**Kick-off: reception and guide robot**

Hospitals want their lobby desks relieved of routine questions. We will build a wheeled reception robot with a chest touchscreen, two gesturing arms and a head with a face display. It greets visitors, checks them in and leads them to their department.

**Volume and cost.** 600 a year. Build cost at most €7,000; tooling at most €250,000.

**Size.** Within 600 x 600 mm in plan and 1,750 mm tall. At most 65 kg.

**Driving.** 1.2 m/s on smooth indoor floors and ramps up to 5 degrees. It must turn on the spot, hold on a ramp without power, and stop short of stairs from full speed.

**Energy.** 10 hours per charge, recharged within 5 hours on our existing dock. The dock gives 28.4 V and 8 A through two sprung contacts, 70 mm apart and 140 mm above the floor, each pressing with 10 N. Its infrared beacon sits between them.

**Visitor functions.**
- Our menu software needs a 21.5 inch landscape touch module. No touch target may be higher than 1,220 mm, the usual seated reach limit.
- It reads contactless cards and printed codes, and prints 58 mm tickets. Staff change the roll from the front without tools.
- It offers a resting place for 2 kg.

**Gestures.** The head turns 45 degrees each way at 60 deg/s and nods 15 each way at 30 deg/s. The arms swing through 30 degrees at 45 deg/s and carry nothing.

**Rough handling.** It must survive 60 N on the head, 80 N sideways on a hand, 150 N down on the screen and 100 N on the resting place. 60 N at 1.5 m height must not tip it.

**Safety.** Emergency stop to ISO 13850.

**Resources.** We have an assembly hall and a general machine shop. Regular suppliers cover castings, printed parts, sheet work, extrusions, plastics of all kinds, forgings, springs, electronics and finishing.

The designer's answer:

**What the numbers ask of the base**

My mass estimate is 49 kg, but a first sum of the assemblies comes nearer 55. A 7 kg ballast plate, which the tipping case calls for, makes that 62, so I size the base for 608 N. A 5 degree ramp then pulls with 608 × sin 5° = 53 N. The worst stability case is 60 N at 1.5 m, or 90 Nm on a footprint under 600 mm.

**Six wheels instead of three**

Two driven wheels and one castor would be cheapest. Say the castor stands 250 mm ahead of the middle and the wheels 150 behind it, 200 to each side. The tipping line then passes 112 mm from the centre, and even 65 kg resists only 638 × 0.112 / 1.5 = 48 N. That fails. It would also turn about a point 150 mm behind its middle and sweep a wide circle.

So the driven wheels stand on the centre line, 360 mm apart, with a castor in each corner, 150 mm to the side and 164 fore and aft. Eight acetal skids hang 8 mm off the floor under the base's rim. When a push tilts the robot by 5 to 12 degrees, depending on how the castors stand, they take the weight 220 mm out.

**Keeping the driven wheels on the floor**

With six wheels, rigid mounting could leave a driven wheel in the air at the foot of a ramp. Each hub motor sits on a 20 mm steel arm that swings about 8 mm each way. A 39 N spring and the wheel's own weight put 105 N on each tyre; the castors keep 398 N.

The arm's pivot is only 43 mm above the floor and 79.5 mm ahead of the axle, so braking takes 43 / 79.5 = 0.54 of its own force off the tyre's load. With friction at 0.6, both tyres brake with 0.6 × 210 / (1 + 0.6 × 0.54) = 95 N, or 1.5 m/s².

Speed changes are limited to 1 m/s² on the level. That asks 62 × 0.414 = 26 Nm of the castors, with the centre of gravity estimated at 414 mm, ballast included. They give 398 × 0.141 = 56 Nm at their worst swivel angle.

**Drive and energy**

Climbing takes 53 N, plus some 12 N of rolling resistance at 2% of the weight; gaining 0.5 m/s² adds 31. Two direct-drive hub motors rated 4 Nm on 85 mm radius give 94 N, and their 10 Nm peak covers speeding up. At 810 deg/s they run at 1.2 m/s. Their spring-applied brakes hold 2 × 3 / 0.085 = 71 N against the ramp's 53.

The mean draw is estimated at 73.5 W. Ten hours need 735 Wh, or 817 Wh with a tenth kept back. Lead-acid at 35 Wh/kg would weigh 23 kg, 16 more than lithium iron phosphate, and push 55 kg past the limit. A 25.6 V, 32 Ah iron phosphate pack suits the dock's 28.4 V. It lies low on the chassis plate.

**A column carries the body, and the skin only covers it**

Load-bearing shells would save a frame, but every service job would then open the load path. Instead, a 4 mm laser-cut steel plate carries two decks on eight turned-end posts. A 60 x 40 x 2.5 steel tube rises from the lower deck and is also bolted to the upper one. A push at the top of the head bends it there with 60 × 1.15 = 69 Nm; on a section modulus of 6,200 mm³ that is 11 MPa. The waist frame, chest bracket and the back's button plate screw to it.

**Tooling money decides the skins**

The torso halves are 655 mm tall and the skirt is over 500 wide. Injection moulds of that size would eat the tooling allowance, so skirt, torso and base pan are vacuum-formed from ABS and trimmed, with 3 mm walls. That asks for draft, open shapes and bonded or formed screw seats.

Head, yoke, arms, screen housing, cowl, shelf and paper door need bosses, laps and fine openings. They are smaller or shallower and are injection moulded in aluminium tools. Frames are cut and bent sheet, which needs no tool of its own at 600 a year.

**Screen, tickets and cards within reach**

The screen leans back 30 degrees with its centre at 1,098 mm. Its active top is at 1,098 + 134 × cos 30° = 1,214 mm. Two sheet arms carry it from the chest bracket, inside a cowl.

Below it, a shelf holds the card reader under its top and the code scanner in a hood. The printer rides above the shelf on two 150 mm push-to-open slides, so staff pull it out to the front and drop the roll in from the side. In a fixed printer behind a flap, the cutter would stand between a hand and the roll.

**Arms that only gesture**

Each shoulder is a bus servo rated 2.5 Nm. An arm of 0.85 kg, even with all its mass 0.2 m ahead, needs 1.7 Nm. The side pull is harder: 80 N at 415 mm is 33 Nm, and on bearings 23.5 mm apart that gives 1.4 kN each. The servo's own output can't be trusted with this, so a separate 15 mm shaft runs in two 6002 bearings, which take about twice that. The servo yields above 3 Nm, and a pin ends the travel.

**Head and neck**

The same joint nods the head: 1.7 kg, 111 mm above the axis and perhaps 40 ahead, asks about 1.1 Nm of the 2.5. On a level floor, yaw has no gravity load. Turning 2.8 kg at 0.12 m radius up to 60 deg/s in 0.2 s takes 0.2 Nm; a stepper with a 3:1 gear pair is rated 0.8. A push at the top of the head loads the upper neck bearing with about 880 N, well inside a 6805's static rating of about 2.6 kN.

The head's underside is round about the nod axis, so its gap to the yoke doesn't close on a finger.

**Seeing stairs, and stopping**

From 1.2 m/s at 1 m/s² the robot needs 0.72 m. A depth camera at 413 mm, tilted 20 degrees down, has its centre ray on the floor about 1.1 m ahead. Six downward sensors are the last guard. From full speed they see an edge too late: 95 N on 62 kg gives 1.5 m/s², which takes 0.47 m, and the corner sensors look at the floor only 49 mm beyond the castors' reach. So within 1 m of mapped stairs the controller holds the robot to 0.2 m/s. At its usual 1 m/s² it then stops in 0.2² / (2 × 1) = 20 mm, which leaves 29 mm, or 0.14 s, for sensors and controller to respond. A lidar looks out of a slot above the skirt.

Each stop button has two contacts, which drop two contactors in series and the brakes' feed without software. One sits on a yellow plate on the back, where a visitor in front can't see it. So a second one, in series with the first, sits on the shelf's front, 755 mm up, with a yellow plate behind it.

**Cables**

Cables rise side by side in clamps on the waist frame. Three 3.5 mm cables lie 11.5 mm wide, pass the neck's 16 mm bore and the nod pivot's 14 mm bore, and only twist. The printer's two hang in a loop that lets the drawer out.

**Assembly and service**

The chassis is built first: castors, skids, swing arms, ballast, battery. Posts, lower deck and column follow, then electronics, upper deck, waist, chest and neck. The base pan and the front shells come next, then the screen, whose screws are reached from behind, and then the rear shells. Arms, yoke and head go on last. The rear shells come off by screws from outside.

**Check against the brief**

- Plan and height: met, about 526 x 545 x 1,575 mm of 600 x 600 x 1,750. The pressure-sensitive edge may add up to 37 mm a side.
- Mass: not shown. The estimate is 56 to 62 kg of 65 with the ballast, before the missing edge; to be weighed, and lightened if over.
- Speed, ramp and holding: met by calculation at 62 kg (65 of 94 N in a steady climb, and 53 of 71). It turns on the spot.
- Stairs: to be tested.
- Run time: 737 Wh / 73.5 W = 10.0 h, with 1.5 W for moving the ballast and next to no margin; to be tested, and a shortfall needs a bigger pack. Charging: 32 Ah / 8 A = 4 h plus the final taper; to be tested. Left on, the robot's 55 W take 2 A of that and make it 5.3 h, so it must sleep on the dock.
- Dock positions: met, 70 mm apart and 140 up; the brakes' 71 N hold against the contacts' 20. Touch height: met, 1,214 of 1,220 mm.
- Cards, codes, tickets and roll change: provided; reading to be tested.
- Gestures: met by rating, with the full travel, at most 1.7 of the servos' 2.5 Nm, and 45 deg/s from 1,500 rpm at 200:1.
- Tipping: not shown, as the sideways sum barely passes at 62 kg; to be tested. With the castors' wheels 160 mm out, the skids touch only at 7.6 degrees. Without ballast the weight's lever would then be 220 × cos 7.6° − 459 × sin 7.6° = 157 mm, which gives 540 × 0.157 / 1.5 = 57 N at 55 kg and 50 N at 49 kg. So a steel plate of 130 x 276 x 25 mm, 7 kg, is screwed under the chassis. It lowers the centre of gravity to 414 mm and lengthens the lever to 163 mm: 608 × 0.163 / 1.5 = 66 N. Sideways the skids stand 214 mm out, which leaves a lever of 156 mm, and the near tyre pushes up 34 mm inside them: (608 × 0.156 − 105 × 0.034) / 1.5 = 61 N. If the robot proves as light as 56 kg, it resists only 55 N and needs a thicker plate. The sum is close, and leaves out the swing as the robot drops onto its skids, so a push test must confirm it.
- Handling loads and the 2 kg: to be tested. The arm's inner ribs are estimated at 33 MPa under 80 N, close for ABS; they must become thicker than 1.5 mm.
- ISO 13850: arrangement provided, front and back; to be assessed.
- Build cost and tooling: not costed; both need quotes against €7,000 and €250,000. Formed shells, cut sheet and one joint design used three times serve it.

Some weak spots stay open. The 50 mm castors and low skids rule out a 15 mm sill, so the hospitals must tell us of any on the routes. Without power, arms and head sink onto their stops; the gaps that close there must be checked for fingers.

One need is missed: there is no contact bumper. A pressure-sensitive edge round the base, clear of the sonars, the downward sensors' views and the dock contacts, must cut the drives. Its give and the speed among people have still to be worked out from the brakes' stopping distance down a ramp.

The model that follows doesn't yet have this edge, and I won't release it without one.

design.py (build123d, millimetres) builds the pieces and their assembly, and ends with product, the parts list, where each made piece names the folder of its shop programs. Its other words: bodies: what moves as one, the first standing still; joins: how the copies of a body hold; joints: a tree, each at 0 in the pose drawn; stops: copies that meet at the end of a range; couples: gears, screws, belts and cables; rolls: how it runs on the floor; springs: their two ends; cables: drawn only; order: each copy with the way it comes from, and how far; show: about six seconds of the product at work; along: threaded on before the wire is fixed; carries: the load of its use; yearly: how many are made in a year; spec: the ratings, loads, sizes and flows of such a product; drives: what moves each axis; tools: tool points with their payload. Part 1 of 5:

FILE: design.py
"""Reception and guide robot: a differential-drive base, a chest touchscreen between two arms, and a tablet head in a yoke."""
import functools
import math
from bisect import bisect
from itertools import accumulate

from build123d import *

# The robot faces -y

X, Y, Z = Vector(1, 0, 0), Vector(0, 1, 0), Vector(0, 0, 1)
SIDES = (1, -1)  # left, right
CLEAR = {3: 3.4, 4: 4.5, 5: 5.5, 6: 6.6}  # clearance holes, ISO 273
CLINCH_HOLE = 5.4  # for an M4 self-clinching nut
RIVET_HOLE, RIVET_HEAD = 7, 0.6  # for an M5 blind rivet nut, and how far its head stands off
INSERT_HOLE = (5, 13)  # for an M4 heat-set insert: diameter, depth

# ---- Shells. A rib of a shell: centre (two numbers), turn, half width, height over the parting, fullness, egg
FORMED, MOULDED = 3, 2.5  # walls
SPRUE_D, SPRUE_ROOM = 6, 12  # a sprue's foot, and the hole that the next piece leaves round its vestige
SEAM, SEAM_W, SEAM_T, SEAM_WEB = 0.5, 8, 0.8, 0.6  # each formed half ends this far short of the parting, in an H-section strip of this width, wall and web
LAP, LAP_PLAY = 2, 0.1  # moulded halves meet in a half lap
SKIRT = [(0, 70, 0, 258, 248, 2.9, 0), (0, 280, 0, 244, 228, 2.9, 0), (0, 490, 0, 213, 193, 2.9, 0)]
SKIRT_LOW, SKIRT_TOP = 93, 460
TORSO_FRONT = [(0, 515, 0, 207, 239, 3.4, 0), (0, 690, 0, 187, 215, 3.3, 0), (0, 860, 0, 174, 198, 3.3, 0), (0, 1000, 0, 171, 174, 3.2, 0), (0, 1110, 0, 169, 137, 3, 0), (0, 1195, 0, 166, 98, 3, 0)]
TORSO_BACK = [(0, 515, 0, 207, 125, 2.4, 0), (0, 690, 0, 187, 107, 2.4, 0), (0, 860, 0, 174, 97, 2.5, 0), (0, 1000, 0, 171, 96, 2.6, 0), (0, 1110, 0, 169, 96, 2.7, 0), (0, 1195, 0, 166, 92, 2.7, 0)]
TORSO_LOW, TORSO_TOP, TORSO_ROUND = 540.5, 1195, 40
SPINE_Y = 55  # the plane of the torso's seam, of the neck and of both shoulders
PAN = [(0, 27, 0, 217, 227, 3.3, 0), (0, 60, 0, 242, 239, 2.9, 0), (0, 105, 0, 256, 247, 2.8, 0)]
PAN_LOW, PAN_TOP, PAN_ROUND, PAN_OPEN = 27, 91.5, 8, 20  # PAN_OPEN: how far the openings in its floor reach up the wall
BAND = [(0, 455, 0, 214, 194, 2.8, 0), (0, 545, 0, 202, 178, 2.8, 0)]
BAND_LOW, BAND_FLOOR, BAND_TOP, BAND_BACK = 460.5, 467, 538, 5
ROOF_T, ROOF_BREAK = 2, 0.4  # its edges are broken where a hand or a cable meets them
BAND_SPRUE = (0, BAND_BACK + 11)  # on the band's top, under a hole in the roof
LIGHT_LOW, LIGHT_W, LIGHT_T, LIGHT_ARCH, TAPE = 92, 14, 5, 244, 0.2
LIGHT_LIP, LED_W, LED_T = 4, 6, 1.6  # the guide hangs by its lip over the LED strip
LIGHT_WALL = LIGHT_T - LED_T
LED_LEAD_X, LED_NOTCH = 120, 10  # the strip's lead passes a notch in the hem
LIGHT_PATH = [(270, 99), (150, 99), (112, 105), (84, 128), (68, 170), (50, 212), (26, 233), (0, 237)]  # its middle from the side: forward, up
WINDOW_Z, WINDOW_W, WINDOW_H, WINDOW_T, WINDOW_LEAN = 413, 128, 42, 5, 9
CAMERA_TILT, CAMERA_DEEP, CAMERA_FIX = 20, 26, 92  # the depth camera looks down, and sees the floor from 0.4 m ahead on
LENS_L, LENS_SINK, WEDGE_X, WEDGE_T, WEDGE_H = 12, 4.5, 48, 10, 26
LENSES = [(-38, 8), (-14, 16), (14, 16), (38, 8)]  # across, diameter
SONAR_Z, SONAR_X, EYE_D, EYE_PITCH = 65, 124, 16, 30
PAD_R, PAD_SINK, PAD_BLEND = 8, 9, 8  # formed seats for the back shells' screws
BOSS_W, BOSS_T, BOND = 20, 12, 0.1  # the blocks that are bonded into the front shells, and their film of cement
SKIRT_FIX = [(90, 234), (85, 420)]  # across and up: where the skirt's front is screwed to the decks
SKIRT_BACK_X = (58, 112)  # its back's screws stand aside, so that a straight driver reaches the front's
TORSO_FIX = [(104, 585), (104, 870)]
TORSO_PADS = [(80, 600, 60), (80, 1040, 40)]  # across, up, length of the standoff
HATCH_Z, HATCH_W, HATCH_H = 335, 220, 100  # window over the service panel
DOCK_Z, DOCK_W, DOCK_H, DOCK_T, DOCK_PITCH = 140, 120, 40, 10, 70
BUTTON_X, BUTTON_Z, RELEASE_Z = 58, 955, 905  # stop and reset side by side, and the brakes' release under the stop
VENTS = [(x, z) for z in range(1078, 1139, 15) for x in (-48, 48)]  # warm air leaves the torso's back here
VENT_L, VENT_W = 60, 6
SHOULDER_NOTCH, NECK_NOTCH = 19, 36

# ---- Shelf, with the scanner's hood
SHELF_W, SHELF_TOP, SHELF_LOW, SHELF_NOSE, SHELF_BACK = 292, 778, 721, -240, -88
SHELF_CORNER, SHELF_BELLY, SHELF_T = 50, 14, 3
SHELF_PLATE = (236, 632, 815)  # width, bottom, top
SHELF_FIX = [(s * 104, z) for s in SIDES for z in (700, 800)]
HOOD_Z, HOOD_W, HOOD_H, HOOD_Y, HOOD_GLASS = 661, 50, 24, -162, 3
SCANNER, SCANNER_GAP = (22, 12, 28), 1  # the scan module looks through the hood's window from so close that its own light doesn't come back
SCANNER_NOSE = SHELF_BACK - HOOD_Y - SCANNER_GAP
SCANNER_FIX, SCANNER_SIDE = [(x, HOOD_Z) for x in (31, 45)], (12, 22)  # its bracket's screws in the shelf; its own, back from its nose
READER_FIX = [(s * 30, 710) for s in SIDES]
FRONT_STOP, STOP_PLATE = (64, 754.5), (56, 32, 2)  # the second stop button on the shelf's front: across, up; its yellow plate: width, height, thickness

# ---- The printer rides in a drawer over the shelf. A push on its door lets it out, and the roll drops in from the side
MOUTH_Z, MOUTH_W, MOUTH_H, MOUTH_Y = 797, 88, 14, -151  # the printer's own bezel, through which the ticket is guided
DOOR_W, DOOR_LOW, DOOR_TOP, DOOR_GAP, DOOR_Y = 142, 780, 868, 1, -128  # DOOR_Y: its rim, on the tray's front
DOOR_RIM = 2  # thinner than the face, which then doesn't sink over their fillet
DOOR_FIX = [(s * 42, z) for s in SIDES for z in (822, 852)]
DRAWER_W, DRAWER_Z, DRAWER_T, PRINTER_Y = 112, 781, 2, -123
PRINTER_FIX = [(s * 40, PRINTER_Y + y) for s in SIDES for y in (14, 48)]
SLIDE_L, SLIDE_H, SLIDE_T, SLIDE_Y, SLIDE_Z, RUNNER_T = 150, 35, 12.7, -118, 801, 1.2
RUNNER_FIX, RAIL_FIX = (25, 125), (40, 140)  # back from the slide's front
HANGER_W = DRAWER_W + 2 * SLIDE_T
HANGER_FIX = [(s * 50, y) for s in SIDES for y in (-62, 18)]

# ---- Chest screen: x across, y up its slope, z out of its face
SCREEN_AT, SCREEN_LEAN = (0, -170, 1098), 30
SCREEN_W, SCREEN_H, SCREEN_DEEP, BEZEL_DEEP, SCREEN_RIM = 526, 322, 45, 16, 5
PANEL_W, PANEL_H, LCD_W, LCD_H = 476, 268, 495.6, 292.2  # and the outline of a standard 21.5 inch module
SCREEN_HUMP = (380, 268, -17)  # the flat of its back: width, height, how far off centre
SCREEN_COVE = (0.4, 0.025)  # the shares of its rim and of its slopes that the cove inside takes
SCREEN_FIX = [(s * 254, v) for s in SIDES for v in (-100, 100)] + [(s * 120, v) for s in SIDES for v in (-152, 152)]
VESA = 100  # VESA MIS-D 100, M4
SCREEN_SPRUE = (0, -36)  # on the back's flat, under the cowl
BEZEL_GATE, GATE_ROOM = 5, (8, 0.8)  # width of the bezel's two gates; width and depth of the reliefs for their vestiges in the back's rim
COWL = [(0, 30, 0, 142, 129, 2.4, 0), (0, 135, 0, 137, 124, 2.4, 0), (0, 170, 0, 129, 115, 2.4, 0), (0, 200, 0, 104, 88, 2.3, 0), (0, 214, 0, 76, 60, 2.2, 0)]
COWL_Z, COWL_RIM = 1020, 45

# ---- Arms: ribs from the shoulder down, round the elbow and forward to the fist
ARM_X, SHOULDER_Z = 217, 1120
ARM = [(0, 48, 180, 48, 40, 2.6, 0), (0, -10, 180, 48, 40, 2.6, 0), (-1, -80, 179, 42, 36, 2.5, 0), (-5, -145, 174, 39, 35, 2.4, 0), (-19, -193, 150, 40, 37, 2.4, 0), (-52, -221, 116, 40, 38, 2.4, 0),
       (-102, -230, 92, 38, 37, 2.4, 0), (-185, -229, 90, 34, 34, 2.4, 0), (-238, -229, 90, 32, 33, 2.4, 0), (-274, -225, 90, 40, 39, 2.5, 0.04), (-310, -217, 90, 50, 41, 2.8, 0.08), (-347, -217, 90, 50, 41, 2.8, 0.08)]
ARM_ENDS = (35, 30)  # rounding of shoulder and fist
ARM_FIX = [(0, -62), (-9, -165), (-115, -230), (-215, -229), (-298, -222)]
ARM_JOIN, ARM_SEAT = 21, 14  # where well and boss meet, and the arm plate's seat, from the parting
ARM_PLATE_D, ARM_PLATE_T, ARM_PLATE_PCD, ARM_PLATE_SCREWS = 78, 4, 66, 8  # as wide as the shoulder, so that its bosses stand close to the side walls
ARM_SCREW_D, ARM_BOSS_D, ARM_PILOT, ARM_RIB = 3.9, 7.6, 3.1, 1.5
PALM_AT, PALM_D, PALM_L = (-346, -229), 36, 12
PLUG_D, PLUG_SEAT = 20, 38.5

# ---- Yoke and head
YOKE_HALF = [(0, 1215.7, -90, 17.7, 40, 4, 0), (50, 1215.7, -90, 17.7, 39, 4, 0), (88, 1217, -82, 19, 34, 3.8, 0), (122, 1230, -48, 26, 27, 3.4, 0), (137, 1259, -15, 20.5, 27, 3.2, 0),
             (137.8, 1292, 0, 14.8, 27, 3, 0), (135, 1318, 0, 12, 23, 2.8, 0), (132, 1338, 0, 9, 14, 2.6, 0)]
YOKE = [(-x, z, -180 - turn, *rest) for x, z, turn, *rest in YOKE_HALF[:0:-1]] + YOKE_HALF
YOKE_TIP = 6
YOKE_FIX = [(s * 60, 1220) for s in SIDES]
EAR_FIX = [(s * 141, 1252) for s in SIDES]
STRAP_Z, STRAP_W, STRAP_T, STRAP_KNEE, EAR_X = 1203, 34, 4, 90, 128
PITCH_Z = 1297
HEAD_W, HEAD_H, HEAD_R, HEAD_UP = 240, 332, 48, 111  # HEAD_UP: its centre over the pitch axis
FACE_DEEP, FACE_ROUND, SKULL_DEEP, SKULL_ROUND = 47, 18, 52, 38
CHIN_R = 54.5  # the underside is round about the pitch axis, so that its gap to the yoke stays 9 as the head nods
GLASS_W, GLASS_H, GLASS_R, GLASS_T, GLASS_ROOM = 184, 270, 10, 1.1, 1
FACE_TAPE_W, FACE_TAPE_T = 12, 0.5  # foam tape under the glass's border lets the shell grow and shrink
FACE_W, FACE_H = 140, 220  # 10.1 inch panel
CAMERA_UP, CAMERA_D = 262, 15
HEAD_FIX = [(s * 78, 253, 30) for s in SIDES] + [(s * 58, -36, 25) for s in SIDES]  # across, up, where boss and well meet before the parting
HEAD_PLATE = 31  # the bracket's front, before the parting
BRACKET_FIX = [(s * 86, v) for s in SIDES for v in (72, 222)]
PIVOT_D, PIVOT_BORE, PIVOT_FLANGE, PIVOT_FIX, PIVOT_L = 18, 14, 33, 26, 33
HEAD_CHEEK, CHEEK_ENDS, CHEEK_DEEP, CHEEK_KNEE = 104, (-24, 234), (50, 20), (50, 170)  # the head bracket's flanges: inner face; bottom and top; depth at each, and where the taper starts and ends

# ---- Base
CHASSIS_Z, CHASSIS_T = 70, 4
# A quarter of the chassis: the notch for wheel and swing arm is added; lobes reach out over the skids and the castor, between the sonars
CHASSIS = [(155, 92, 4), (224, 92, 6), (224, 124, 12), (196, 164, 20), (150, 210, 8), (136, 196, 4), (86, 196, 4), (86, 230, 10), (32, 230, 8), (32, 196, 4)]
NOTCH_X, NOTCH_Y = 104, (-62, 42)
FLOOR_Z = CHASSIS_Z + CHASSIS_T
WHEEL_D, WHEEL_W, TRACK, AXLE_D = 170, 45, 360, 16
AXLE_Z = WHEEL_D / 2
CASTOR_X, CASTOR_Y = 150, 164  # as far into the corners as they can swivel; each plate turns a side to its corner
CASTORS = [(s * CASTOR_X, t * CASTOR_Y) for s in SIDES for t in (-1, 1)]
CASTOR_D, CASTOR_TRAIL, CASTOR_FIX, CASTOR_ROOM = 50, 23, 48, 102
# Anti-tip skids under the base's rim clear the foot of a 5 degree ramp, and take the weight when a push has tilted the robot
SKID_D, SKID_LIFT, SKID_NOSE, SKID_THREAD = 16, 8, 2, 18
SKIDS = [(s * x, t * y) for x, y in ((60, 219), (214, 101)) for s in SIDES for t in (-1, 1)]
# Each swing arm slopes up from a pivot under the chassis. With the pivot so low, a wheel that brakes loses only half that force from its load
SWING_X, SWING_T, SWING_L, SWING_LEAN = 130, 20, 90, 28
SWING_ALONG, SWING_UP = Y.rotate(Axis.X, SWING_LEAN), Z.rotate(Axis.X, SWING_LEAN)
SWING_Y, SWING_Z = -SWING_L * SWING_ALONG.Y, AXLE_Z - SWING_L * SWING_ALONG.Z
SWING_BOSS, SWING_TOP, SWING_TAIL, SEAT_HOLE = 22, 10, 60, 26  # from the axle: up to the set screw's face and to the spring's seat, back to the arm's end
SWING = [-5.5, 6.1]  # 8 mm each way at the axle: enough for the foot and the crest of a 5 degree ramp
AXLE_END, BRAKE_D = 10, 70  # the axle's threaded end beyond the arm; the holding brake on the motor's inner side
PIN_D, PIN_L, BUSH_D = 10, 52, 12
SWING_EYE, SWING_EYE_REACH, SWING_EYE_R = 19, 25, 10  # the arm's eye is milled to this width, which runs in the block's slot: flat so far from the pivot, then a radius
BLOCK_W, BLOCK_L, BLOCK_H, BLOCK_SLOT, BLOCK_FLOOR, BLOCK_FIX = 45, 25, 38, SWING_EYE + 2.4, 8, 34
DOWEL_D, DOWEL_L, DOWEL_PLAY, DOWELS = 4, 10, 0.1, [(s * BLOCK_FIX / 2, s * 8) for s in SIDES]  # they set the wheel's toe within 0.15 degrees; their play in the chassis takes up the scatter of both pitches
SPRING_AT, SPRING_D, SPRING_WIRE, SPRING_FITTED, SPRING_FREE, SPRING_COILS = 45, 22, 1.8, 50, 80, 10  # 39 N: each drive wheel bears 105 N, and the castors keep 398
BUMP_L, DROOP_H, DROOP_Y = 25, 10, 52
BRIDGE_W, BRIDGE_T, BRIDGE_FOOT = 40, 5, (88, 114)
BRIDGE_FIX = [(s * 10, 103) for s in SIDES]
BATTERY, BATTERY_Y, TRAY_T, STRAP_FOOT = (174, 220, 135), 24, 2, 22
BATTERY_PAD, BATTERY_PAD_AT, BATTERY_PAD_SQUEEZE = (60, 20, 6), 95, 2  # a foam pad under each end of the strap's top presses on the pack
BATTERY_STRAP_H = BATTERY[2] + BATTERY_PAD[2] - BATTERY_PAD_SQUEEZE
BATTERY_FIX = [(s * 20, BATTERY_Y + t * (BATTERY[1] / 2 + STRAP_FOOT - 8)) for s in SIDES for t in (-1, 1)]
BALLAST, BALLAST_FIX = (130, 276, 25), [(s * 52, BATTERY_Y + t * 122) for s in SIDES for t in (-1, 1)]  # 7 kg under the chassis, against tipping; its screws stand clear of the battery's tray
DRIVER, DRIVER_Y = (116, 90, 32), -155
DRIVER_FIX = [(s * 54, DRIVER_Y + t * 30) for s in SIDES for t in (-1, 1)]
DOCK_Y, DOCK_SHEET = 233, 4
DOCK_FIX = [(s * 30, 172) for s in SIDES]
DOCK_BLOCK_FIX = [(s * 15, DOCK_Z) for s in SIDES]
BEACON_D, BEACON_HOLE, BEACON_THREAD = 12, 12.5, 22  # the receiver of the dock's beacon looks out between the contacts
CONTACT_D, CONTACT_T, CONTACT_L, CONTACT_FLATS, CONTACT_THREAD = 24, 3, 25, 21, 15
THIN_NUT, DISC_SPRING = 3, (6.2, 12.5, 0.8)  # a thin nut holds each contact in its block; the terminal is clamped on that nut, metal to metal, by a disc spring (bore, outside, height as pressed)
PAN_FIX = [(s * 88, t * 152) for s in SIDES for t in (-1, 1)]
# Two cliff sensors look straight down, ahead and astern. Four more, one over each castor, look out through the pan's corners at the floor beyond all wheel tracks
CLIFFS, CLIFF_FIX = [(0, t * 205) for t in (-1, 1)], 22
CLIFF_TILT, CLIFF_T, CLIFF_BEND, CLIFF_UP, CLIFF_EYE = 40, 2, 18, 14, 12  # their brackets: bend, out from the castor's axis; sensor, up the flange; the hole that it looks through

# ---- Decks and column
POSTS = [(s * 168, t * 122) for s in SIDES for t in (-1, 1)]
POST_D, POST_L, DECK_T = 20, 182, 3
LOWER_Z = FLOOR_Z + POST_L
UPPER_Z = LOWER_Z + DECK_T + POST_L
LOWER_FRONT, UPPER_FRONT, UPPER_EDGE, DECK_W, TAB_W = -186, -156, 150, 360, 24
COLUMN_W, COLUMN_D, COLUMN_WALL, COLUMN_FRONT, COLUMN_TOP = 60, 40, 2.5, 92, 1136  # COLUMN_FRONT: the heads of its rivet nuts
COLUMN_Y = COLUMN_FRONT + RIVET_HEAD + COLUMN_D / 2
FOOT_W, FOOT_L, FOOT_T = 110, 80, 4
FOOT_FIX = [(s * 44, COLUMN_Y + t * 28) for s in SIDES for t in (-1, 1)]
COLUMN_Z = LOWER_Z + DECK_T + FOOT_T
DECK_BOLTS = [(s * 15, 420) for s in SIDES]
WAIST_BOLTS = [(s * 15, z) for s in SIDES for z in (590, 860)]
BUTTON_BOLTS, BUTTON_T = [(s * 15, BUTTON_Z) for s in SIDES], 3
CHEST_BOLTS = [(s * 15, z) for s in SIDES for z in (1020, 1122)]
CABLE_WAYS, CABLE_WAY = [(0, -4), *[(s * x, y) for s in SIDES for x, y in ((120, -12), (105, 130))]], (80, 26, 10)  # in the lower deck: width, length, corner radius
FUSE_AT, FUSE_H, CONTACTORS, CONTACTOR_D, CONTACTOR_H = (-44, 43), 26, [(-8, 43), (34, 43)], 36, 50  # the drives' supply runs through these three
CONTACTOR_FIX, TERMINAL_PITCH = 48, 20
COMPUTER, COMPUTERS = (124, 124, 45), [(s * 72, -102) for s in SIDES]
COMPUTER_PORTS, PORT_UP = range(-52, 53, 13), 20
COMPUTER_FIX = [(s * 40, t * 68) for s in SIDES for t in (-1, 1)]
POWER_W, CONTROL_W, BOARD_L, BOARD_T, BOARD_LIFT = 150, 110, 100, 1.6, 10
POWER_AT, CONTROL_AT = (-137, 52), (117, 52)
POWER_FIX, CONTROL_FIX = ([(x, t * 45) for x in across for t in (-1, 1)] for across in ((70, -30, -70), (50, -50)))
DUMP_AT, DUMP_FIX = (-157, -70), [(s * 10.7, s * 19.85) for s in SIDES]  # the brake chopper's resistor, of the usual 50 W case; the deck is its heat sink
# The boards' keyed sockets, from each board's centre. On each board, only sockets of the same voltage and pin order take the same plug
POWER_SOCKETS = {"battery": (-14, 40), "dock": (-26, 27), "charger": (-26, 13), "switch": (28, 43), "drives": (50, 43), "dump": (65, 18),
                 "stop": (-57, 43), "reset": (-43, 43), "contactor 1": (-64, 34), "contactor 2": (-46, 34), "enable": (-64, -33), "release": (-45, -33), "brake 1": (-57, -43), "brake 2": (-43, -43),
                 "android": (-18, -42), "navigation": (-7, -42), "display": (6, -42), "head": (17, -42), "printer": (29, -42), "controller": (50, -42)}
CONTROL_SOCKETS = {"right shoulder": (-34, 43), "left shoulder": (-16, 43), "pitch": (2, 43), "yaw": (20, 43), "yaw sensor": (35, 43), "power": (-47, -2), "fan": (47, 10),
                   "computer": (-45, -21), "wheels": (-45, -31), "light 1": (47, -12), "light 2": (47, -24), "sonar 6": (-34, 25), "cliff 2": (-23.5, 25),
                   **{name: (x, -43) for name, x in {"sonar 3": -33, "cliff 5": -19.5, "sonar 1": -6, "cliff 1": 7.5, "sonar 2": 21, "cliff 3": 34.5}.items()},
                   **{name: (x, 33) for name, x in {"sonar 5": -30, "cliff 6": -20, "beacon": -11, "cliff 4": -2, "sonar 4": 8}.items()}}
SERVICE_T, SERVICE_W, SERVICE_Y, SERVICE_LEAN = 2, 236, 204, 7
SERVICE_FIX = [(s * 111, 182) for s in SIDES]
FAN_FIX, SPEAKER_X, SPEAKER_UP, SPEAKER_FIX, SOCKET_UP = 71.5, 78, 16, 42, -30
LIDAR_Y, LIDAR_D, LIDAR_H, LIDAR_FIX = -100, 76, 74, 40
BAND_FIX = [(s * x, y) for s in SIDES for x, y in ((150, -25), (75, -125))]
ROOF_FIX = [(s * x, y) for s in SIDES for x, y in ((160, 30), (100, 125))]
RISER = (170, 118, 83)  # the opening for column and cables in band and roof: width, length, centre

# ---- Waist, chest and neck
FRAME_T = 2
FRAME_FACE = COLUMN_FRONT - FRAME_T
WAIST_W, WAIST_LOW, WAIST_TOP, WAIST_LIP = 270, 565, 886, 37
WEB_T, WEB_RISE, WEB_ENDS, WEB_TONGUE, WEB_FIX = 3, 20, (-78, 70), 52, (-58, 50)  # two webs close the waist frame to a box; WEB_RISE: from a web's outer face to its screws
HANGER_Z = WAIST_BOLTS[1][1] + WEB_RISE - WEB_T
CLAMPS, CLAMP_W = [(x, z) for z in (625, 830) for x in (29.5, -54)], 50  # the rising cables lie side by side in these
CHEST_X, CHEST_LOW, CHEST_T, CHEST_BEND, NECK_Z = 111, 1003, 5, 7.5, 1150  # CHEST_X: the shoulder gearboxes' faces
CHEST_FACE = COLUMN_FRONT - CHEST_T
SCREEN_ARM_X, SCREEN_ARM_T = 64, 3
SCREEN_ARM_FIX = [(46, 1026), (46, 1078)]
HOUSING_D, HOUSING_L, HOUSING_FLANGE, HOUSING_FLANGE_T, HOUSING_PCD = 44, 32, 64, 6, 54
SLEEVE_LOW, SLEEVE_BORE, SLEEVE_COLLAR, SLEEVE_FLANGE, SLEEVE_FLANGE_T, SLEEVE_PCD, SLEEVE_PILOT = 1108, 16, 32, 56, 6, 40, 20
MODULE, WHEEL_TEETH, PINION_TEETH, BACKLASH = 1, 72, 24, 0.12
GEAR_Z, GEAR_W, GEAR_L, GEAR_HUB, PINION_L, PINION_HUB = 1158, 10, 18, 40, 18, 16
GEAR_CENTRES = MODULE * (WHEEL_TEETH + PINION_TEETH) / 2
KEY_W, KEY_L, KEY_DEEP = 5, 16, 3  # DIN 6885 A; the sleeve's wall is too thin for its diameter's 8 x 7
STOP_D, STOP_R, STOP_SWING = 5, 27, 50
STEPPER_FIX = 31  # NEMA 17
READER_X = -40
# The geared joint that both shoulders and the head's pitch share; z runs along its shaft from the gearbox's face
GEARBOX_FIX, GEARBOX_DEEP, MOTOR_SHAFT = [(x, y) for x in (-35, 15) for y in (-15, 15)], 38, 22
JOINT_BLOCK, JOINT_BLOCK_X, JOINT_SEAT, JOINT_WAY = (60, 40, 35.5), -10, 32.6, 25  # JOINT_WAY: the lips on both sides touch the outer rings only
SHAFT_D, SHAFT_STEP, SHAFT_COLLAR, SHAFT_SQUARE, SHAFT_SCREW = 15, 20, 30, 11, 5
JOINT_ACCESS = 10  # the width of the block's two slots, for stop pin and anvil
CHEEK = FRAME_T + JOINT_BLOCK[2]  # the cheeks of the chest's and the head's bracket bear on the blocks' outer faces
PITCH_X = HEAD_CHEEK - CHEEK
SHOULDER_REACH, PITCH_REACH = ARM_X - ARM_SEAT - CHEST_X, EAR_X - PITCH_X  # to the plate that each shaft drives
# The hub sits on the shaft's square, so the servo's sensor always reads the limb itself. A hand turns the servo back; a pin in the collar ends the travel
JOINT_SWING, JOINT_PIN, JOINT_PIN_L, JOINT_PIN_SEAT = 15, 8, 14, 7.5  # each way from the middle; the pin's diameter, length and depth in the collar
HUB_D, HUB_FLANGE, HUB_FLANGE_T, HUB_PCD, WASHER_T = 20, 37, 6, 29, 1.6
HUB_LOW, HUB_TOP = -1, ARM_PLATE_T + HUB_FLANGE_T  # from that plate's face
SHAFT_END = HUB_TOP - 0.5


# ======== Helpers

BASE = (Align.CENTER, Align.CENTER, Align.MIN)
HUNG = (Align.CENTER, Align.CENTER, Align.MAX)


def facing(point, way, across=None):
    """A place at point whose z runs along way."""
    way = Vector(way)
    return Plane(point, across or (Y if abs(way.X) > 0.9 else X - way * way.X), way).location


def front(y=0, z=0):
    """The plane that looks forward: x across, y up."""
    return Plane((0, y, z), X, -Y)


def back(y=0, z=0):
    """The plane that looks backward."""
    return Plane((0, y, z), -X, Y)


def square(pitch):
    return [(s * pitch / 2, t * pitch / 2) for s in SIDES for t in (-1, 1)]


def circle_of(d, count=4, start=45):
    return [(d / 2 * math.cos(a), d / 2 * math.sin(a)) for a in (math.radians(start + 360 * k / count) for k in range(count))]


def both(points):
    return [(s * x, *rest) for x, *rest in points for s in SIDES]


def slab(x0, x1, y0, y1, z0, z1):
    return Solid.make_box(x1 - x0, y1 - y0, z1 - z0, Plane((x0, y0, z0)))


def peg(x, y, z0, z1, r, draft=0.0):
    """A round peg of radius r at z0 that widens toward z1."""
    plane, tall = Plane((x, y, z0), X, Z if z1 > z0 else -Z), abs(z1 - z0)
    return Solid.make_cone(r, r + tall * math.tan(math.radians(draft)), tall, plane) if draft else Solid.make_cylinder(r, tall, plane)


def drill(points, way, d, depth):
    """Holes in the piece being built, from each point along way."""
    add([Solid.make_cylinder(d / 2, depth, Plane(p, z_dir=way)) for p in points], mode=Mode.SUBTRACT)


def blind(at, way, d, depth, core=None, deeper=0.0, point=0.18):
    """A blind hole that ends in a drill's point; a tapped one runs on at its core size."""
    core = core or d
    rim = [(0, 0), (d / 2, 0), (d / 2, depth), *([(core / 2, depth), (core / 2, depth + deeper)] if deeper else []), (0, depth + deeper + point * core)]
    add(facing(at, way) * turned(rim), mode=Mode.SUBTRACT)


def turned(outline):
    """A solid of revolution about z, from (radius, z) corners."""
    return Solid.revolve(Face(Wire.make_polygon([(r, 0, z) for r, z in outline])), 360, Axis.Z)


def rounded_face(plane, corners):
    """A face from corners (x, y) or (x, y, radius)."""
    face = Face(Wire.make_polygon([(c[0], c[1], 0) for c in corners]))
    for x, y, r in (c for c in corners if len(c) > 2):
        face = face.fillet_2d(r, [min(face.vertices(), key=lambda v: math.hypot(v.X - x, v.Y - y))])
    return plane * face


def sheet(plane, corners, t):
    """Adds a flat of sheet that lies on plane."""
    add(Solid.extrude(rounded_face(plane, corners), plane.z_dir * t))


def fold(plane, a, b, t, angle, length=0, corner=3, radius=None):
    """Bends the sheet on plane at its edge a to b (metal on the left), at that inside radius or else t, toward the plane's z if angle is positive.
    Adds the bend and a flange of that length, and gives the flange's plane: origin amid the bend's end, y out along the flange."""
    a, b = plane.from_local_coords((*a, 0)), plane.from_local_coords((*b, 0))
    along, up, radius = (a - b).normalized(), plane.z_dir, radius or t
    axis = Axis(a + up * (radius + t if angle > 0 else -radius), along if angle > 0 else -along)
    add(Solid.revolve(Face(Wire.make_polygon([a, b, b + up * t, a + up * t])), abs(angle), axis))
    turn = Axis((0, 0, 0), axis.direction)
    flange = Plane(axis.position + ((a + b) / 2 - axis.position).rotate(turn, abs(angle)), along, up.rotate(turn, abs(angle)))
    half, tip = (a - b).length / 2, (corner,) if corner else ()
    if length:
        sheet(flange, [(-half, 0), (half, 0), (half, length, *tip), (-half, length, *tip)], t)
    return flange


def cut_out(plane, places, w, h, r, depth):
    """Windows with round corners through the piece being built, depth to each side of plane."""
    add([Solid.extrude(plane * Pos(x, y, -depth) * stadium(w, h, r), plane.z_dir * 2 * depth) for x, y in places], mode=Mode.SUBTRACT)


def stadium(w, h, r=None):
    """A rectangle with round corners; without r, with round ends."""
    if r is not None and 2 * r < min(w, h):
        return rounded_face(Plane.XY, [(-w / 2, -h / 2, r), (w / 2, -h / 2, r), (w / 2, h / 2, r), (-w / 2, h / 2, r)])
    x, r = (w - h) / 2, h / 2
    if not x:
        return Face(Wire.make_circle(r))
    return Face(Wire([Edge.make_line((-x, -r), (x, -r)), Edge.make_three_point_arc((x, -r), (x + r, 0), (x, r)), Edge.make_line((x, r), (-x, r)), Edge.make_three_point_arc((-x, r), (-x - r, 0), (-x, -r))]))


def stations(ribs):
    return [0, *accumulate(math.dist(a[:2], b[:2]) for a, b in zip(ribs, ribs[1:]))]


def rib_at(ribs, s):
    """The rib at distance s along a smooth curve through ribs, which never overshoots them."""
    run = stations(ribs)
    rates = [[(q - p) / (s1 - s0) for p, q in zip(a, b)] for a, b, s0, s1 in zip(ribs, ribs[1:], run, run[1:])]
    inner = [[2 * p * q / (p + q) if p * q > 0 else 0 for p, q in zip(a, b)] for a, b in zip(rates, rates[1:])]
    end = lambda rate, beside: [p + (p - q) / 2 for p, q in zip(rate, beside)]
    slopes = [end(rates[0], inner[0]), *inner, end(rates[-1], inner[-1])] if inner else rates * 2
    k = min(max(bisect(run, s) - 1, 0), len(ribs) - 2)
    h = run[k + 1] - run[k]
    t = (s - run[k]) / h
    return [(1 + 2 * t) * (1 - t) ** 2 * a + t * (1 - t) ** 2 * h * p + t * t * (3 - 2 * t) * b + t * t * (t - 1) * h * q for a, b, p, q in zip(ribs[k], ribs[k + 1], slopes[k], slopes[k + 1])]


def on_rib(rib, angle, draft=0.0, shrink=0.0, rake=0.0):
    """The point of a rib's superellipse at that angle. The flanks lean in by draft; rake tips the rib over."""
    x, y, turn, w, h, n, egg = rib
    c, s = math.cos(angle), math.sin(angle)
    r = (abs(c) ** n + abs(s) ** n) ** (-1 / n)
    high = (h - shrink) * r * s * (1 - egg * r * c)
    across = (w - shrink - high * math.tan(math.radians(draft))) * r * c
    return Vector(across, rake * high, high).rotate(Axis.Z, turn) + Vector(x, y, 0)


def height(ribs, x, y, draft=0.0):
    """How high a straight body of ribs stands over the point x, y of its parting."""
    rib, low, high = rib_at(ribs, y - ribs[0][1]), 0, math.pi
    for _ in range(40):
        mid = (low + high) / 2
        low, high = (mid, high) if on_rib(rib, mid, draft).X > x else (low, mid)
    return on_rib(rib, low, draft).Z


def outward(ribs, x, y, draft=0.0):
    """That surface's normal there."""
    return Vector(height(ribs, x - 1, y, draft) - height(ribs, x + 1, y, draft), height(ribs, x, y - 1, draft) - height(ribs, x, y + 1, draft), 2).normalized()


def skin(ribs, inset=0.0, ends=(0, 0), draft=0.0, step=30):
    """A smooth body through ribs, lying inset under their surface. With draft it is the half above the parting (and a little below), else whole.
    ends: the radius with which each end is rounded to a small flat, or 0 for an end that is cut off later."""
    length = stations(ribs)[-1]
    count = max(round((length - sum(ends)) / step), 3)
    rake = math.tan(math.radians(draft))
    arc = [math.radians(a) for a in (15, 30, 45, 60, 75, 90)]
    marks = [(ends[0] * (1 - math.sin(a)), ends[0] * (1 - math.cos(a)), rake * (1 - math.cos(a))) for a in arc[::-1] if ends[0]]
    marks += [(ends[0] + (length - sum(ends)) * k / count, 0, 0) for k in range(count + 1)]
    marks += [(length - ends[1] * (1 - math.sin(a)), ends[1] * (1 - math.cos(a)), -rake * (1 - math.cos(a))) for a in arc if ends[1]]
    angles = [-0.1 + (math.pi + 0.2) * k / 24 for k in range(25)] if draft else [2 * math.pi * (k + 0.5) / 40 for k in range(40)]
    cuts = [(rib_at(ribs, s), shrink, tip) for s, shrink, tip in marks]
    grid = [[on_rib(rib, a, draft, shrink, tip) for a in angles] for rib, shrink, tip in cuts]
    wires = []
    for i, (rib, shrink, tip) in enumerate(cuts):
        flat = Vector(0, 1, -tip).normalized().rotate(Axis.Z, rib[2])
        points = []
        for j, (a, p) in enumerate(zip(angles, grid[i])):
            column = [row[j] for row in grid[max(i - 1, 0):i + 2]]
            steps = [q - o for o, q in zip(column, column[1:])]
            ahead = sum((s / s.length ** 2 for s in steps), Vector())
            normal = ahead.cross(on_rib(rib, a + 0.001, draft, shrink, tip) - p).normalized()
            if i in (0, len(cuts) - 1):
                level = normal - flat * normal.dot(flat)
                normal = (flat if i else -flat) if ends[i > 0] else level / level.length ** 2
            points.append(p - normal * inset)
        edge = Edge.make_spline(points, periodic=not draft, parameters=list(range(len(points) + (not draft))))
        wires.append(Wire([edge, Edge.make_line(points[-1], points[0])] if draft else [edge]))
    return Solid.make_loft(wires)


def upright(body):
    """A whole body of ribs, stood up so that its ribs are level."""
    return body.rotate(Axis.X, 90)


# Bosses and wells of the mouldings, for 2.9 mm thread-forming screws
PILOT, WELL_FLOOR = 2.3, 2.5


def boss(x, y, tip, root, draft=0.5):
    """Its hole is cored down to the wall that it stands on."""
    return peg(x, y, tip, root, 3, draft) - peg(x, y, tip, root, PILOT / 2, -0.6 * draft)


def well(x, y, tip, root, grow=0.0):
    """Outside, bore and screw hole of a well whose floor bears on a boss at tip."""
    way = math.copysign(1, root - tip)
    return peg(x, y, tip, root, 5 + grow, 0.5), peg(x, y, tip + way * WELL_FLOOR, root + way, 3.3 + grow, 0.5), peg(x, y, tip - way, tip + way * 4, 1.65 + grow / 2)


# ======== Formed shells: x across, y up, z out of the parting

FORM_DRAFT = 3
SCREEN = Plane(SCREEN_AT, X, Vector(0, -1, 0).rotate(Axis.X, -SCREEN_LEAN))
SKIRT_PADS = [(x, z, round(height(SKIRT, x, z, FORM_DRAFT) - PAD_SINK)) for x, (_, z) in zip(SKIRT_BACK_X, SKIRT_FIX)]  # across, up, the seat's height
BACK_PADS = [(x, z, COLUMN_FRONT + standoff + FORMED - SPINE_Y) for x, z, standoff in TORSO_PADS]
# The front shells' cut-outs and the back shells': across, up, width, height, corner radius
SKIRT_FRONT_CUTS = [(0, WINDOW_Z, WINDOW_W + 2, WINDOW_H + 2, None)]
SKIRT_BACK_CUTS = [(0, HATCH_Z, HATCH_W, HATCH_H, 12), (0, DOCK_Z, DOCK_W + 3, DOCK_H + 3, 9)]
TORSO_FRONT_CUTS = [(0, (SHELF_TOP - 10 + DOOR_TOP + DOOR_GAP) / 2, DOOR_W + 2 * DOOR_GAP, DOOR_TOP + DOOR_GAP - SHELF_TOP + 10, 5), (0, HOOD_Z, HOOD_W + 2, HOOD_H + 2, None)]
TORSO_BACK_CUTS = [(-BUTTON_X, BUTTON_Z, 46, 46, None), (BUTTON_X, BUTTON_Z, 34, 34, None), (-BUTTON_X, RELEASE_Z, 34, 34, None), *[(x, z, VENT_L, VENT_W + 1, None) for x, z in VENTS]]
# The shoulder shafts and the neck pass between the torso's halves: from, way, diameter, depth
TORSO_NOTCHES = [*[((s * 172, SHOULDER_Z, 0), X * -s, SHOULDER_NOTCH, 12) for s in SIDES], ((0, TORSO_TOP + 1, 0), -Y, NECK_NOTCH, 10)]
SKIRT_NOTCHES = [((LED_LEAD_X, SKIRT_LOW, round(height(SKIRT, LED_LEAD_X, SKIRT_LOW, FORM_DRAFT)) + 4), -Z, LED_NOTCH, 12)]
SHELF_CUT = [(-SHELF_W / 2 - 0.8, SHELF_LOW - 0.8, SHELF_BELLY), (SHELF_W / 2 + 0.8, SHELF_LOW - 0.8, SHELF_BELLY), (SHELF_W / 2 + 0.8, SHELF_TOP + 0.8, 3.5), (-SHELF_W / 2 - 0.8, SHELF_TOP + 0.8, 3.5)]


def arcs_through(points):
    """A chain of arcs, each through three of the points."""
    return [Edge.make_three_point_arc(*points[k:k + 3]) for k in range(0, len(points) - 2, 2)]


def cowl_cut():
    x, y, turn, w, h, n, egg = rib_at(COWL, COWL_RIM - COWL[0][1])
    points = [on_rib((0, 0, 0, w + 1, h + 1, n, 0), math.pi * k / 24) for k in range(49)]
    return Face(Wire(arcs_through([(p.X, COWL_Z + p.Z, 0) for p in points])))


def cut_faces(cuts):
    return [Pos(x, y) * stadium(w, h, r) for x, y, w, h, r in cuts]


def torso_front_faces():
    return [*cut_faces(TORSO_FRONT_CUTS), rounded_face(Plane.XY, SHELF_CUT), cowl_cut()]


def formed_body(ribs, inset, top=0, pads=()):
    """A formed shell's surface, inset deep, with a conical seat sunk in at each pad."""
    body = skin(ribs, inset, (0, top), FORM_DRAFT, step=30 if top else 60)
    seats = [peg(x, y, z - inset, z + 25, PAD_R + inset * math.tan(math.radians(22.5)), 45) for x, y, z in both(pads)]
    if seats:
        body = body.cut(*seats)
        body = body.fillet(PAD_BLEND - inset, [e for face in body.faces().filter_by(GeomType.CONE) for e in face.edges().filter_by(GeomType.BSPLINE)])
    return body


def formed_shell(ribs, low, high, cuts, top=0, pads=(), notches=()):
    with BuildPart() as shell:
        add(formed_body(ribs, 0, top, pads))
        add(slab(-300, 300, low, high, SEAM, 300), mode=Mode.INTERSECT)
        add(formed_body(ribs, FORMED, top, pads), mode=Mode.SUBTRACT)
        add([Solid.extrude(face, Z * 300) for face in cuts], mode=Mode.SUBTRACT)
        for at, way, d, depth in notches:
            drill([at], way, d, depth)
        if pads:
            drill([(x, y, z + 1) for x, y, z in both(pads)], -Z, CLEAR[4], 6)
    return shell.part


def make_skirt_front():
    return formed_shell(SKIRT, SKIRT_LOW, SKIRT_TOP, cut_faces(SKIRT_FRONT_CUTS), notches=SKIRT_NOTCHES)


def make_skirt_back():
    return formed_shell(SKIRT, SKIRT_LOW, SKIRT_TOP, cut_faces(SKIRT_BACK_CUTS), pads=SKIRT_PADS, notches=SKIRT_NOTCHES)


def make_torso_front():
    return formed_shell(TORSO_FRONT, TORSO_LOW, TORSO_TOP + 10, torso_front_faces(), TORSO_ROUND, notches=TORSO_NOTCHES)


def make_torso_back():
    return formed_shell(TORSO_BACK, TORSO_LOW, TORSO_TOP + 10, cut_faces(TORSO_BACK_CUTS), TORSO_ROUND, BACK_PADS, TORSO_NOTCHES)


@functools.cache
def seam_rims(ribs, top):
    """The faces of a rim's strip and of its two mouths, which all strips on that rim share."""
    outside, mouth, throat, inside = (parting_face(formed_body(ribs, inset, top)) for inset in (-TAPE - SEAM_T, -TAPE, FORMED + 2 * TAPE, FORMED + 2 * TAPE + SEAM_T))
    return (outside - inside).faces(), (mouth - throat).faces()


def seam_strip(ribs, top, start, low, high):
    """A length of H-section strip that follows the rim, from x = start outward and between those heights. The front half is cemented into it, and the back half slides in."""
    whole, mouths = seam_rims(tuple(ribs), top)
    with BuildPart() as strip:
        extrude(whole, amount=SEAM_W / 2, dir=Z, both=True)
        add(slab(start, 300, low, high, -SEAM_W, SEAM_W), mode=Mode.INTERSECT)
        add([Solid.extrude(Pos(0, 0, s * SEAM_WEB / 2) * face, Z * s * SEAM_W) for face in mouths for s in SIDES], mode=Mode.SUBTRACT)
    return strip.part


# The light's arch and the shoulder's shaft each break a seam in two
SEAM_STRIPS = {"Hem strip": (SKIRT, 0, 0, SKIRT_LOW, LIGHT_ARCH - LIGHT_W - 1), "Skirt strip": (SKIRT, 0, 0, LIGHT_ARCH + 0.5, SKIRT_TOP),
               "Torso strip": (TORSO_FRONT, TORSO_ROUND, 0, TORSO_LOW, SHOULDER_Z - SHOULDER_NOTCH / 2), "Shoulder strip": (TORSO_FRONT, TORSO_ROUND, NECK_NOTCH / 2, SHOULDER_Z + SHOULDER_NOTCH / 2, TORSO_TOP + 10)}


def wall_place(ribs, x, z, y0=0, draft=FORM_DRAFT):
    """A point of a front shell's outside in the robot, and the normal there."""
    plane = front(y0)
    return plane.from_local_coords((x, z, height(ribs, x, z, draft))), plane.from_local_coords(outward(ribs, x, z, draft)) - plane.origin


# Each front shell has two pairs of bonded bosses: ribs, across, up, the shell's parting, the frame's face
BOSSES = {"Hem boss": (SKIRT, *SKIRT_FIX[0], 0, LOWER_FRONT - 2 * DECK_T), "Skirt boss": (SKIRT, *SKIRT_FIX[1], 0, UPPER_FRONT - 2 * DECK_T),
          "Waist boss": (TORSO_FRONT, *TORSO_FIX[0], SPINE_Y, SHELF_BACK), "Chest boss": (TORSO_FRONT, *TORSO_FIX[1], SPINE_Y, SHELF_BACK)}


def boss_slope(name):
    """The way in which the wall falls off over that boss; the boss's width lies along it."""
    ribs, x, z, y0, _ = BOSSES[name]
    normal = wall_place(ribs, x, z, y0)[1]
    return Vector(normal.X, 0, normal.Z).normalized()


def boss_blank(name):
    """A block whose end follows the shell's inside; z runs from the frame to the shell."""
    ribs, x, z, y0, seat = BOSSES[name]
    arc = []
    for u in (-BOSS_W / 2, 0, BOSS_W / 2):
        point = over = Vector(x, 0, z) + boss_slope(name) * u
        for _ in range(3):
            outside, normal = wall_place(ribs, over.X, over.Z, y0)
            over = point + normal * FORMED
        arc.append((u, round(seat - outside.Y + FORMED * normal.Y - BOND, 2)))
    with BuildPart() as part:
        with BuildSketch(Plane.XZ):
            with BuildLine():
                ThreePointArc(*arc)
                Polyline(arc[2], (BOSS_W / 2, 0), (-BOSS_W / 2, 0), arc[0])
            make_face()
        extrude(amount=BOSS_T / 2, both=True)
    return part.part


def shell_boss(name):
    with BuildPart() as part:
        add(boss_blank(name))
        blind((0, 0, 0), Z, *INSERT_HOLE, point=0.3)
    return part.part


def make_hem_boss():
    return shell_boss("Hem boss")


def make_skirt_boss():
    return shell_boss("Skirt boss")


def make_waist_boss():
    return shell_boss("Waist boss")


def make_chest_boss():
    return shell_boss("Chest boss")


def pan_body(inset):
    return upright(skin(PAN, inset, (PAN_ROUND, 0), step=10))


def pan_faces():
    """Openings in the pan's floor for castors, wheels, skids and cliff sensors."""
    return cut_faces([*[(x, y, CASTOR_ROOM, CASTOR_ROOM, None) for x, y in CASTORS], *[(s * TRACK / 2, 0, WHEEL_W + 8, 158, 10) for s in SIDES],
                      *[(x, y, SKID_D + 4, SKID_D + 4, None) for x, y in SKIDS], *[(x, y, CLIFF_EYE, CLIFF_EYE, None) for x, y in CLIFFS]])


def sonar_places():
    """Each sonar's face lies in the pan's wall and looks level out of it: three ahead, and three astern"""
    places = []
    for x in (0, SONAR_X, -SONAR_X):
        point, normal = wall_place(PAN, x, SONAR_Z, draft=0)
        way = Vector(normal.X, normal.Y, 0).normalized()
        places.append(facing(point + way * 0.5, way))
    return places + [Rot(0, 0, 180) * place for place in places[::-1]]


def sonar_eyes():
    return [Plane(place * Pos(s * EYE_PITCH / 2, 0, 5)) for place in sonar_places() for s in SIDES]


CORNERS = [Plane((x, y, FLOOR_Z), Vector(math.copysign(1, y), -math.copysign(1, x)), Z).location for x, y in CASTORS]  # over each castor; y runs out to the corner
CLIFF_SEAT = Pos(0, CLIFF_BEND, 2 * CLIFF_T) * Rot(CLIFF_TILT, 0, 0) * Pos(0, CLIFF_UP, -CLIFF_T)  # on the bracket's flange; the sensor looks along -z
CLIFF_VIEWS = [Plane(corner * CLIFF_SEAT).offset(-42) for corner in CORNERS]  # where each view has left the pan
PAN_HOLES = [(x, y, CLEAR[4]) for x, y in PAN_FIX] + [(x + s * CLIFF_FIX / 2, y, CLEAR[3]) for x, y in CLIFFS for s in SIDES]


def make_base_pan():
    with BuildPart() as pan:
        add(pan_body(0))
        split(bisect_by=Plane.XY.offset(PAN_TOP), keep=Keep.BOTTOM)
        add(pan_body(FORMED), mode=Mode.SUBTRACT)
        add([Solid.extrude(face, Z * (PAN_LOW + PAN_OPEN)) for face in pan_faces()], mode=Mode.SUBTRACT)
        add([peg(x, y, 0, PAN_LOW + 5, d / 2) for x, y, d in PAN_HOLES], mode=Mode.SUBTRACT)
        add([Solid.make_cylinder(EYE_D / 2 + 0.1, 18, eye.offset(-18)) for eye in sonar_eyes()], mode=Mode.SUBTRACT)
        add([Solid.make_cylinder(CLIFF_EYE / 2, 26, view) for view in CLIFF_VIEWS], mode=Mode.SUBTRACT)
    return pan.part


# ======== Light guide: half a ring round the hem that rises in an arch over each wheel


def light_edge(shift):
    """The side view of a line that runs shift above the guide's middle."""
    points = [Vector(0, z, ahead) for ahead, z in LIGHT_PATH]
    rise = Edge.make_spline(points[1:], [-Z, Vector(0, 0.05, -1)])
    marks = [k / 16 for k in range(17)]
    curve = Edge.make_spline([rise.position_at(k) + X.cross(rise.tangent_at(k)) * shift for k in marks], [rise.tangent_at(0), rise.tangent_at(1)])
    return [Edge.make_line(points[0] + Y * shift, curve.position_at(0)), curve]


def light_under(shift):
    """All that lies under that line."""
    edges = light_edge(shift)
    corners = [edges[1].position_at(1), edges[1].position_at(1) - Z * 30, Vector(0, 40, -30), Vector(0, 40, LIGHT_PATH[0][0]), edges[0].position_at(0)]
    return Solid.extrude(Pos(-300, 0, 0) * Face(Wire([*edges, *(Edge.make_line(a, b) for a, b in zip(corners, corners[1:]))])), X * 600)


def make_light_guide():
    with BuildPart() as guide:
        add(formed_body(SKIRT, -TAPE - LIGHT_T))
        add(slab(-300, 300, LIGHT_LOW - 5, LIGHT_ARCH + 5, SEAM, 300), mode=Mode.INTERSECT)
        add(formed_body(SKIRT, -TAPE), mode=Mode.SUBTRACT)
        add(light_under(LIGHT_W / 2), mode=Mode.INTERSECT)
        add(light_under(-LIGHT_W / 2), mode=Mode.SUBTRACT)
        add(formed_body(SKIRT, LIGHT_WALL - TAPE - LIGHT_T) & light_under(LIGHT_W / 2 - LIGHT_LIP), mode=Mode.SUBTRACT)
    return guide.part


LED_LOW = 2 - LIGHT_W / 2

def make_led_strip():
    """Stuck on the skirt's outside, along the hem and over both arches; it shines out through the guide, and down on the floor."""
    with BuildPart() as strip:
        add(formed_body(SKIRT, -LED_T))
        add(slab(-300, 300, LIGHT_LOW - 5, LIGHT_ARCH + 5, SEAM_W, 300), mode=Mode.INTERSECT)
        add(formed_body(SKIRT, -TAPE / 2), mode=Mode.SUBTRACT)
        add(light_under(LED_LOW + LED_W), mode=Mode.INTERSECT)
        add(light_under(LED_LOW), mode=Mode.SUBTRACT)
    return strip.part


# ======== Band: the floor and back of the lidar's slot


def band_body(inset):
    back_wall, floor, top = BAND_BACK + inset, BAND_FLOOR - inset, BAND_TOP - inset
    profile = rounded_face(Plane.YZ.offset(-300), [(-300, 440), (300, 440), (300, top), (back_wall + 2.5, top), (back_wall, floor, 2 + inset), (-300, floor)])
    return upright(skin(BAND, inset)) & Solid.extrude(profile, X * 600)


def band_room():
    """Its corners are rounded with half the wall"""
    with BuildPart() as room:
        add(band_body(FORMED))
        flank, top = max(room.faces().filter_by(GeomType.BSPLINE), key=lambda f: f.area), room.faces().sort_by(Axis.Z)[-1]
        fillet([e for e in room.edges() if e in flank.edges() + top.edges() and e.bounding_box().min.Z > BAND_LOW], FORMED / 2)
    return room.part


def band_wells():
    return [well(x, y, UPPER_Z + DECK_T, BAND_FLOOR - 1, 1.2) for x, y in BAND_FIX]


def make_band():
    with BuildPart() as band:
        add(band_body(0))
        split(bisect_by=Plane.XY.offset(BAND_LOW))
        add(band_room(), mode=Mode.SUBTRACT)
        add([outside for outside, _, _ in band_wells()] + [peg(x, y, BAND_TOP - 10, BAND_TOP - 1, 3, 0.5) for x, y in ROOF_FIX])
        add([tool for _, *tools in band_wells() for tool in tools] + [peg(x, y, BAND_TOP - 11, BAND_TOP + 1, PILOT / 2) for x, y in ROOF_FIX], mode=Mode.SUBTRACT)
        drill([(0, LIDAR_Y, BAND_FLOOR + 1)], -Z, LIDAR_D + 4, 5)
        cut_out(Plane.XY.offset(BAND_TOP), [(0, RISER[2])], *RISER[:2], 12, 5)
    return band.part


def roof_blank():
    """The slot's ceiling; it follows the torso's lower edge."""
    ribs = [rib_at(rows, TORSO_LOW - rows[0][1]) for rows in (TORSO_FRONT, TORSO_BACK)]
    halves = [[on_rib(rib, math.pi * k / 24, FORM_DRAFT, 0.5) for k in range(25)] for rib in ribs]
    with BuildPart() as roof:
        outline = [(p.X, SPINE_Y - p.Z, 0) for p in halves[0]] + [(-p.X, SPINE_Y + p.Z, 0) for p in halves[1][1:]]
        add(Solid.extrude(Face(Wire(arcs_through(outline))), Z * ROOF_T))
        cut_out(Plane.XY, [(0, RISER[2])], *RISER[:2], 12, 5)
        drill([(x, y, 0) for x, y in ROOF_FIX], Z, CLEAR[3], ROOF_T)
        drill([(*BAND_SPRUE, 0)], Z, SPRUE_ROOM, ROOF_T)
    return roof.part


def roof_rims(face):
    """A face's outline, and the edge of the cables' opening in it."""
    return face.outer_wire(), face.inner_wires().sort_by(SortBy.LENGTH)[-1]


def make_band_roof():
    with BuildPart() as roof:
        add(roof_blank())
        chamfer([edge for face in roof.faces().filter_by(Plane.XY) for wire in roof_rims(face) for edge in wire.edges()], ROOF_BREAK)
    return roof.part


def make_sensor_window():
    with BuildPart() as window:
        with BuildSketch():
            SlotOverall(WINDOW_W, WINDOW_H)
            for x, d in LENSES:
                with Locations((x, 0)):
                    SlotOverall(d + 5, d + 0.4, rotation=90, mode=Mode.SUBTRACT)
        extrude(amount=WINDOW_T)
    return window.part


def make_scanner_window():
    with BuildPart() as window:
        with BuildSketch():
            SlotOverall(HOOD_W, HOOD_H)
        extrude(amount=HOOD_GLASS)
    return window.part


# ======== Shelf: x across, y up, z forward from the waist frame


def shelf_body(inset):
    """The shelf and the scanner's hood, each open behind."""
    reach, half, low, top, lean = SHELF_BACK - SHELF_NOSE - inset, SHELF_W / 2 - inset, SHELF_LOW + inset, SHELF_TOP - inset, math.tan(math.radians(1))
    drop, corner = (reach + 5) * lean, SHELF_CORNER - inset
    with BuildPart() as tray:
        sheet(Plane((0, top + 5, 0), X, -Y), [(-half, -5), (half, -5), (half - drop, reach, corner), (drop - half, reach, corner)], top - low + 10)
        add(Solid.extrude(rounded_face(Plane.YZ.offset(-200), [(low, -5), (top, -5), (top - drop, reach + 5), (low + drop, reach + 5)]), X * 400), mode=Mode.INTERSECT)
        for face, r in ((0, SHELF_BELLY - inset), (-1, max(4 - inset, 1))):
            fillet([e for e in tray.faces().sort_by(Axis.Y)[face].edges() if e.center().Z > 0], r)
    hood = Solid.make_loft([Pos(0, HOOD_Z, at) * stadium(HOOD_W + grow, HOOD_H + grow).outer_wire() for at, grow in ((-5, 1.3 - 1.8 * inset), (SHELF_BACK - HOOD_Y - 0.9 * inset, -1.8 * inset))])
    return [tray.part.solid(), hood]


def shelf_roots():
    """The plate before its outline is cut, with the fillets in which shelf and hood stand on it"""
    _, low, top = SHELF_PLATE
    with BuildPart() as roots:
        add([slab(-SHELF_W, SHELF_W, low, top, 0, SHELF_T), *shelf_body(0)])
        fillet([e for wire in roots.faces().filter_by(Plane.XY).filter_by_position(Axis.Z, 1, SHELF_T + 1)[0].inner_wires() for e in wire.edges()], SHELF_T / 2)
    return roots.part
